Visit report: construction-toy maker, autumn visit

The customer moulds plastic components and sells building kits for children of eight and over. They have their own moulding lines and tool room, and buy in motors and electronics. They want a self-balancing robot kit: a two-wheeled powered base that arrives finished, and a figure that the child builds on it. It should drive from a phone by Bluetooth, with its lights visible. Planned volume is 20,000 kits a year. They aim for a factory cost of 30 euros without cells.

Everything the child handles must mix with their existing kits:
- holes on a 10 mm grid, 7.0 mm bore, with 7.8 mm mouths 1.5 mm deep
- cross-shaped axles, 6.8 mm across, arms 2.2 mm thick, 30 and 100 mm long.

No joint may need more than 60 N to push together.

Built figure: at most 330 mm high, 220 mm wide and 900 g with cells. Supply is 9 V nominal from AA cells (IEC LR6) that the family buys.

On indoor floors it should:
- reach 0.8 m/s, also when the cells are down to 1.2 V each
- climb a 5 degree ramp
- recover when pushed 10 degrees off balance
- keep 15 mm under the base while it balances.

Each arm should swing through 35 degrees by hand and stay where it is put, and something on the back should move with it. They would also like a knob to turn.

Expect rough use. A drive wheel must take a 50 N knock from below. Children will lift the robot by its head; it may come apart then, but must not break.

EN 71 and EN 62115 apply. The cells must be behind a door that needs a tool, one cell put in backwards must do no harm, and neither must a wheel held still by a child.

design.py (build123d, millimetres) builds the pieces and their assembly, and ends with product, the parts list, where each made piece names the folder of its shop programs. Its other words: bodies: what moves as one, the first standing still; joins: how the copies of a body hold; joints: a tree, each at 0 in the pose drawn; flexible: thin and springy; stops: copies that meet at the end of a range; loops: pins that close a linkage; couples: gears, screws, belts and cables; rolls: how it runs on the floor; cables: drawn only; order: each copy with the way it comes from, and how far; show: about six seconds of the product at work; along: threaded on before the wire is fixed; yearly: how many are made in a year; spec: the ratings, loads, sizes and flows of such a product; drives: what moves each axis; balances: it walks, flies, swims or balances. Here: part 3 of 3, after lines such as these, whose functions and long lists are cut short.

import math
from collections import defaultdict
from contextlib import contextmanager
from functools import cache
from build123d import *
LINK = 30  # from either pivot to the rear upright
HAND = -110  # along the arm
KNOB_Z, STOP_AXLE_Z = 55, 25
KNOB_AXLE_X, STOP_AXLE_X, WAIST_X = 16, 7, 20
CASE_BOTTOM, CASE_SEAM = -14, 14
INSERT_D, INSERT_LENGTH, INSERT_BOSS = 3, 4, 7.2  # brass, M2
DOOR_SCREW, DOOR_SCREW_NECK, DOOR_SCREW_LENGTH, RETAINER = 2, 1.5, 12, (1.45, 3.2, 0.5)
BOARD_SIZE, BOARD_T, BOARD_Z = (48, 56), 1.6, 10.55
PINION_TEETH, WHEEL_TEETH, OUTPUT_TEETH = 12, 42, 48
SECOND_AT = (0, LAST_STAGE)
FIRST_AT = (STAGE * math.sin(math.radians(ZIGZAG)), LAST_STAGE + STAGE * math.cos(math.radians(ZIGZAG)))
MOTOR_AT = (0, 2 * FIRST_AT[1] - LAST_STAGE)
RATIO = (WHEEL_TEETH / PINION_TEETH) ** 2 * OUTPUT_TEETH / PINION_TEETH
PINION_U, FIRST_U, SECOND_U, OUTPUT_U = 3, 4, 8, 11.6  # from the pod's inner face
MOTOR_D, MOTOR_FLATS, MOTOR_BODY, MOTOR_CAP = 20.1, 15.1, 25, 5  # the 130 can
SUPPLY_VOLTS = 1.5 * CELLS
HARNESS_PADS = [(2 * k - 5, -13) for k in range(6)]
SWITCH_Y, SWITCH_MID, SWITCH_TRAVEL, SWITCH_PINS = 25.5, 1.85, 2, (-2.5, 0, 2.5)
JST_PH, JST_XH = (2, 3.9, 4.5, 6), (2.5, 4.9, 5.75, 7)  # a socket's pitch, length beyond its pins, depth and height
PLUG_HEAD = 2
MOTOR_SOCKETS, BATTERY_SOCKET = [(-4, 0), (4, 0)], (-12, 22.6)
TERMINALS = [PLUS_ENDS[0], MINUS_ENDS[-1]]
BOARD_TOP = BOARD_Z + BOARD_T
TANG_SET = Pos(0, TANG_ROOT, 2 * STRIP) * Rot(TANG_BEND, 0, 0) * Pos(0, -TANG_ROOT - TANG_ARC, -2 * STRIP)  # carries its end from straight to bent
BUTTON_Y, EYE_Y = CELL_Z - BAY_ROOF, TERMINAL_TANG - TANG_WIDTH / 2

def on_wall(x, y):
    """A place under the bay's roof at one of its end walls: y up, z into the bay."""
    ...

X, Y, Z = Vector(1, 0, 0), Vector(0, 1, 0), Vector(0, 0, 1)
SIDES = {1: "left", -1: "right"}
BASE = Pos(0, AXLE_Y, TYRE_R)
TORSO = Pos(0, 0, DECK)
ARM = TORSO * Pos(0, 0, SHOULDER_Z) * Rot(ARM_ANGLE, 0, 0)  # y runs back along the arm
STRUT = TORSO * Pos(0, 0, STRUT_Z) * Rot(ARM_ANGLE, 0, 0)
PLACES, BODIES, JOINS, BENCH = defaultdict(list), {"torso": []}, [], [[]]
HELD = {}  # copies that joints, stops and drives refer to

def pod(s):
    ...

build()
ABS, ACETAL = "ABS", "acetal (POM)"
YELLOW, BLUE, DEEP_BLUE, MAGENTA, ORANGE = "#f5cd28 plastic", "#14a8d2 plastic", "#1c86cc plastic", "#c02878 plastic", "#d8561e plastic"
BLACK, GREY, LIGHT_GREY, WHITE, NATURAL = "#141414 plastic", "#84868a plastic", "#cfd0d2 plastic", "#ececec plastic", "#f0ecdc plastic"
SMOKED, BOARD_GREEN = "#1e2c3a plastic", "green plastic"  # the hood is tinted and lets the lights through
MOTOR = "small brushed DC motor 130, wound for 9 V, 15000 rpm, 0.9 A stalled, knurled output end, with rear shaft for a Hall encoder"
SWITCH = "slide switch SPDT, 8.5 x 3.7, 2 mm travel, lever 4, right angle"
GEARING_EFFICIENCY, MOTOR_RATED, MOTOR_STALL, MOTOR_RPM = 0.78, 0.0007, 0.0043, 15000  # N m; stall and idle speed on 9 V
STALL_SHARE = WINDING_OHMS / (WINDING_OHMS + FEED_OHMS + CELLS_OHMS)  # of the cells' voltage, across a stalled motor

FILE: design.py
SHOULDER_RANGE = {1: (-21.8, 20.7), -1: (-34, 20.7)}  # the knob's axle stops the left arm; the right one rises level


def made(folder, material, finish, **more):
    return {"folder": folder, "material": material, "finish": finish, **more}


def point(place):
    return [round(v, 3) for v in place.position]


def hinge(name, on, place, moves=None, **more):
    return {"name": name, "type": "hinge", "on": on, "moves": moves or name, "at": point(place), "axis": [1, 0, 0], **more}


def side_joints(s):
    side, (low, high) = SIDES[s], SHOULDER_RANGE[s]
    return [
        hinge(f"{side} wheel", "torso", pod(s) * Pos(0, 0, OUTPUT_U)),
        hinge(f"{side} second gear", "torso", pod(s) * Pos(*SECOND_AT, SECOND_U)),
        hinge(f"{side} first gear", "torso", pod(s) * Pos(*FIRST_AT, FIRST_U)),
        hinge(f"{side} rotor", "torso", pod(s) * Pos(*MOTOR_AT)),
        hinge(f"{side} shoulder", "torso", ARM * Pos(45 * s, 0, 0), f"{side} arm", range=[low, high], holds_by=[HELD[side, "pivot"], HELD[side, "upright"]]),
        hinge(f"{side} rear upright", f"{side} arm", ARM * Pos(45 * s, LINK, 0)),
        hinge(f"{side} strut", "torso", STRUT * Pos(45 * s, 0, 0)),
        hinge(f"{side} hand wheel", f"{side} arm", ARM * Pos(70 * s, HAND, 0)),
    ]


def gear_train(side):
    stage = -WHEEL_TEETH / PINION_TEETH
    return [
        {"follows": f"{side} second gear", "drive": f"{side} wheel", "ratio": -OUTPUT_TEETH / PINION_TEETH, "between": [HELD[side, "second"], HELD[side, "output"]]},
        {"follows": f"{side} first gear", "drive": f"{side} second gear", "ratio": stage, "between": [HELD[side, "first"], HELD[side, "second"]]},
        {"follows": f"{side} rotor", "drive": f"{side} first gear", "ratio": stage, "between": [HELD[side, "pinion"], HELD[side, "first"]]},
    ]


def lead(d, colour, *way):
    """A wire in the base, through (place, direction) pairs."""
    return {"d": d, "finish": f"{colour} plastic", "through": [["torso", point(place), list(direction)] for place, direction in way]}


def harness(s):
    """Six wires from an encoder board to its plug: motor, ground, two signals, supply, motor."""
    plug_top = BASE * Pos(*MOTOR_SOCKETS[s > 0], BOARD_TOP + JST_PH[3] + PLUG_HEAD)
    return [lead(0.9, colour, (pod(s) * Pos(x, MOTOR_AT[1] + y, -MOTOR_BODY - BOARD_T), -s * X), (plug_top * Pos(0, s * x, 0), -Z))
            for (x, y), colour in zip(HARNESS_PADS, ("red", "black", "yellow", "green", "blue", "white"))]


def battery_leads():
    """From the eyes of the two end contacts, round the board's edge, to the plug."""
    pitch, _, _, height = JST_XH
    leads = []
    for (x, y), colour in zip(TERMINALS, ("red", "black")):
        s = math.copysign(1, x)
        eye = BASE * on_wall(x, y) * TANG_SET * Pos(0, EYE_Y)
        plug_top = BASE * Pos(BATTERY_SOCKET[0] + s * pitch / 2, BATTERY_SOCKET[1], BOARD_TOP + height + PLUG_HEAD)
        leads.append(lead(1.2, colour, (eye, Z), (BASE * Pos(x, y, 19), Z), (BASE * Pos(x - 9 * s, y + 1, 27), -s * X), (plug_top, -Z)))
    return leads


product = {
    "name": "HoverBots self-balancing toy robot",
    "yearly": 20000,
    "pieces": {
        "Battery tray": made("battery_tray", ABS, WHITE),
        "Smoked hood": made("smoked_hood", "PC", SMOKED),
        "Battery door": made("battery_door", "PC", "clear"),
        "Contact link": made("contact_link", "steel DC01", "nickel", set=True),
        "Contact terminal": made("contact_terminal", "steel DC01", "nickel", set=True),
        "Contact spring": made("contact_spring", "stainless steel 304", "nickel"),
        "Main board": made("main_board", "FR4", BOARD_GREEN),
        "Encoder board": made("encoder_board", "FR4", BOARD_GREEN),
        "Slider": made("slider", ABS, BLACK),
        "Pod shell": made("pod_shell", ABS, WHITE),
        "Gear plate": made("gear_plate", ABS, WHITE),
        "Pinion": made("pinion", ACETAL, NATURAL),
        "Compound gear": made("compound_gear", ACETAL, NATURAL),
        "Output gear": made("output_gear", ACETAL, NATURAL),
        "Rim": made("rim", ABS, BLUE),
        "Tyre": made("tyre", "TPE", "black rubber"),
        "Hand wheel": made("hand_wheel", ACETAL, BLACK),
        "Short axle": made("short_axle", ACETAL, BLACK),
        "Drive axle": made("drive_axle", "zinc (Zamak 3)", "zinc steel"),
        "Long axle": made("long_axle", ACETAL, BLACK),
        "Short peg": made("short_peg", ACETAL, YELLOW),
        "Long peg": made("long_peg", ACETAL, GREY),
        "Joint pin": made("joint_pin", ACETAL, DEEP_BLUE),
        "Fixed joint pin": made("fixed_joint_pin", ACETAL, MAGENTA),
        "Fin pin": made("fixed_joint_pin", ACETAL, DEEP_BLUE),
        "Long joint pin": made("long_joint_pin", ACETAL, GREY),
        "Eleven-hole beam": made("eleven_hole_beam", ABS, BLACK),
        "Nine-hole beam": made("nine_hole_beam", ABS, BLUE),
        "Five-hole beam": made("five_hole_beam", ABS, YELLOW),
        "Chest beam": made("five_hole_beam", ABS, BLACK),
        "Brow beam": made("three_hole_beam", ABS, BLACK),
        "Seven-hole rounded beam": made("seven_hole_rounded_beam", ABS, BLACK),
        "Back beam": made("seven_hole_rounded_beam", ABS, BLUE),
        "Seven-hole flat beam": made("seven_hole_flat_beam", ABS, BLUE),
        "Three-hole rounded beam": made("three_hole_rounded_beam", ABS, BLACK),
        "Five-hole dual beam": made("five_hole_dual_beam", ABS, BLUE),
        "Fin carrier": made("five_hole_dual_beam", ABS, LIGHT_GREY),
        "Spine beam": made("spine_beam", ABS, GREY),
        "Three-hole dual beam": made("three_hole_dual_beam", ABS, YELLOW),
        "Three-hole cross beam": made("three_hole_cross_beam", ABS, YELLOW),
        "Chin beam": made("three_hole_cross_beam", ABS, BLUE),
        "Visor beam": made("five_hole_cross_beam", ABS, BLACK),
        "One-hole connector": made("one_hole_connector", ABS, GREY),
        "Back connector": made("back_connector", ABS, BLUE),
        "Square frame": made("square_frame", ABS, GREY),
        "Mouth converter": made("mouth_converter", ABS, DEEP_BLUE),
        "Crank": made("crank", ABS, ORANGE),
        "Knob": made("knob", ABS, ORANGE),
        "Grey rod connector": made("rod_connector", ABS, GREY),
        "Side panel": made("side_panel", ABS, YELLOW),
        "Chest plate": made("chest_plate", ABS, YELLOW),
        "Chest disc": made("chest_disc", ABS, LIGHT_GREY),
        "Fin": made("fin", ABS, BLUE),
        "Left wing": made("left_wing", ABS, YELLOW),
        "Right wing": made("right_wing", ABS, YELLOW),
        "Motor": {"bought": MOTOR, "material": "steel", "finish": "zinc steel", "grams": 16.6},
        "Motor shaft": {"bought": MOTOR, "material": "steel", "finish": "steel", "grams": 1},
        "Gear pin": {"bought": "ISO2338 2x16"},
        "Encoder magnet": {"bought": "ring magnet 6 x 2 x 3, magnetised across, neodymium", "material": "neodymium magnet", "finish": "nickel", "grams": 0.57},
        "Tapping screw": {"bought": "TAPPING 2.2x8"},
        "Door screw": {"bought": "captive pan head screw M2x12, cross recess, necked to 1.5 behind 4 of thread", "material": "steel", "finish": "zinc steel", "grams": 0.32,
                       "threads": [{"male": True, "d": DOOR_SCREW, "pitch": 0.4, "from": [0, 0, INSERT_LENGTH - DOOR_SCREW_LENGTH], "to": [0, 0, -DOOR_SCREW_LENGTH]}]},
        "Retaining washer": {"bought": "nylon retaining washer for a captive M2 screw, 1.45 x 3.2 x 0.5", "material": "PA6", "finish": NATURAL, "grams": 0.004, "flexible": True},
        "Door insert": {"bought": "INSERT M2x4"},
        "Cell": {"bought": "CELL AA", "grams": 23},
        "Switch body": {"bought": SWITCH, "material": "zinc steel", "finish": "zinc steel", "grams": 0.24},
        "Switch lever": {"bought": SWITCH, "material": "pom", "finish": "black plastic", "grams": 0.04},
        "Motor socket": {"bought": "JST PH board socket B6B-PH-K, 6 ways, 2 A", "material": "PA6", "finish": NATURAL, "grams": 0.4},
        "Motor plug": {"bought": "JST PH crimp plug PHR-6, 6 ways, 2 A", "material": "PA6", "finish": NATURAL, "grams": 0.4},
        "Battery socket": {"bought": "JST XH board socket B2B-XH-A, 2 ways, 3 A", "material": "PA6", "finish": NATURAL, "grams": 0.25},
        "Battery plug": {"bought": "JST XH crimp plug XHP-2, 2 ways, 3 A", "material": "PA6", "finish": NATURAL, "grams": 0.25},
    },
    "bodies": BODIES,
    "joins": JOINS,
    "joints": side_joints(1) + side_joints(-1) + [
        hinge("waist knob", "torso", TORSO * Pos(WAIST_X, 0, KNOB_Z), "knob", holds_by=[HELD["knob axle"], HELD["waist frame"]]),
        {"name": "power", "type": "slide", "on": "torso", "moves": "slider", "at": point(BASE * Pos(0, SWITCH_Y, CASE_SEAM)), "axis": [1, 0, 0], "range": [-SWITCH_TRAVEL, 0]},
    ],
    "stops": [{"joint": f"{side} shoulder", "at": SHOULDER_RANGE[s][1], "between": [HELD[side, "inner strut"], HELD[side, "rear"]]} for s, side in SIDES.items()] + [
        {"joint": "left shoulder", "at": SHOULDER_RANGE[1][0], "between": [HELD["left", "panel"], HELD["knob axle"]]},
        {"joint": "right shoulder", "at": SHOULDER_RANGE[-1][0], "between": [HELD["right", "strut"], HELD["right", "pod"]]},
    ],
    "loops": [{"between": [f"{side} rear upright", f"{side} strut"], "at": point(STRUT * Pos(45 * s, LINK, 0)), "axis": [1, 0, 0]} for s, side in SIDES.items()],
    "couples": gear_train("left") + gear_train("right"),
    "drives": [{"joint": f"{side} wheel", "by": [HELD[side, "motor"], HELD[side, "shaft"]], "rated": round(MOTOR_RATED * RATIO * GEARING_EFFICIENCY, 3),
                "peak": round(MOTOR_STALL * STALL_SHARE * RATIO * GEARING_EFFICIENCY, 2), "speed": round(6 * MOTOR_RPM / RATIO, -2)} for side in SIDES.values()],
    # The body's centre of gravity lies 73 above the axle and 14 ahead of it, so it balances leaning back by about 11 degrees.
    "balances": True,
    "rolls": {"along": [0, -1, 0], "wheels": [["left wheel", "Tyre-1"], ["right wheel", "Tyre-2"]]},
    # Rails: six AA cells in series give 9 V by the red and black leads to J1 of the main board (JST XH, 3 A), and from there
    #   through a 1.5 A resettable fuse and a MOSFET pair to VM: 1.4 A with both motors stalled, 2.5 A for a moment when both reverse.
    #   The pair blocks a reversed pack; a single reversed cell rests on the ribs beside the plus button and makes no contact.
    #   An AMS1117 makes 3.3 V, 60 mA, for controller, sensors and lights.
    # Motors: each hangs on one bridge of the TB6612 (1.2 A lasting), by the outer two wires of its six-wire harness: left on J2,
    #   right on J3 (JST PH, 2 A). The bridge also brakes it; there is no other brake. A resettable fuse on its encoder board
    #   holds 0.25 A, the rated torque, and trips from 0.5 A, so that a stall (0.7 A) is cut off in seconds whatever the controller does.
    # Encoders: two Hall latches on each motor, by the inner four wires of the same harness, to inputs of the controller.
    # Controller: an nRF52832 module with a Bluetooth radio and its own aerial, at the main board's front edge. Of the chip's 32 pins
    #   it uses 19: 7 for the bridges, 4 for the encoders, 2 for I2C and 6 for the lights.
    # Gyroscope and accelerometer: on the main board, on I2C. The six lights are on the main board too.
    # Stop: the slide switch on the main board turns the MOSFET pair off, which cuts drives and all.
    "cables": harness(1) + harness(-1) + battery_leads(),
    "order": BENCH[0],
    "show": [
        {"move": {"waist knob": 90}, "seconds": 0.5},
        {"move": {"left shoulder": 20, "right shoulder": -33, "left hand wheel": 180, "right hand wheel": 180}, "seconds": 0.9},
        {"move": {"left shoulder": -21, "right shoulder": 20}, "seconds": 0.9},
        {"move": {"left shoulder": 0, "right shoulder": 0}, "seconds": 0.6},
        {"move": {"waist knob": 0}, "seconds": 0.4},
        {"light": True, "move": {"roll": 260}, "seconds": 1.5},
        {"move": {"roll": 0}, "seconds": 1.5},
    ],
    "spec": {"grams": 800, "volts": SUPPLY_VOLTS},
}
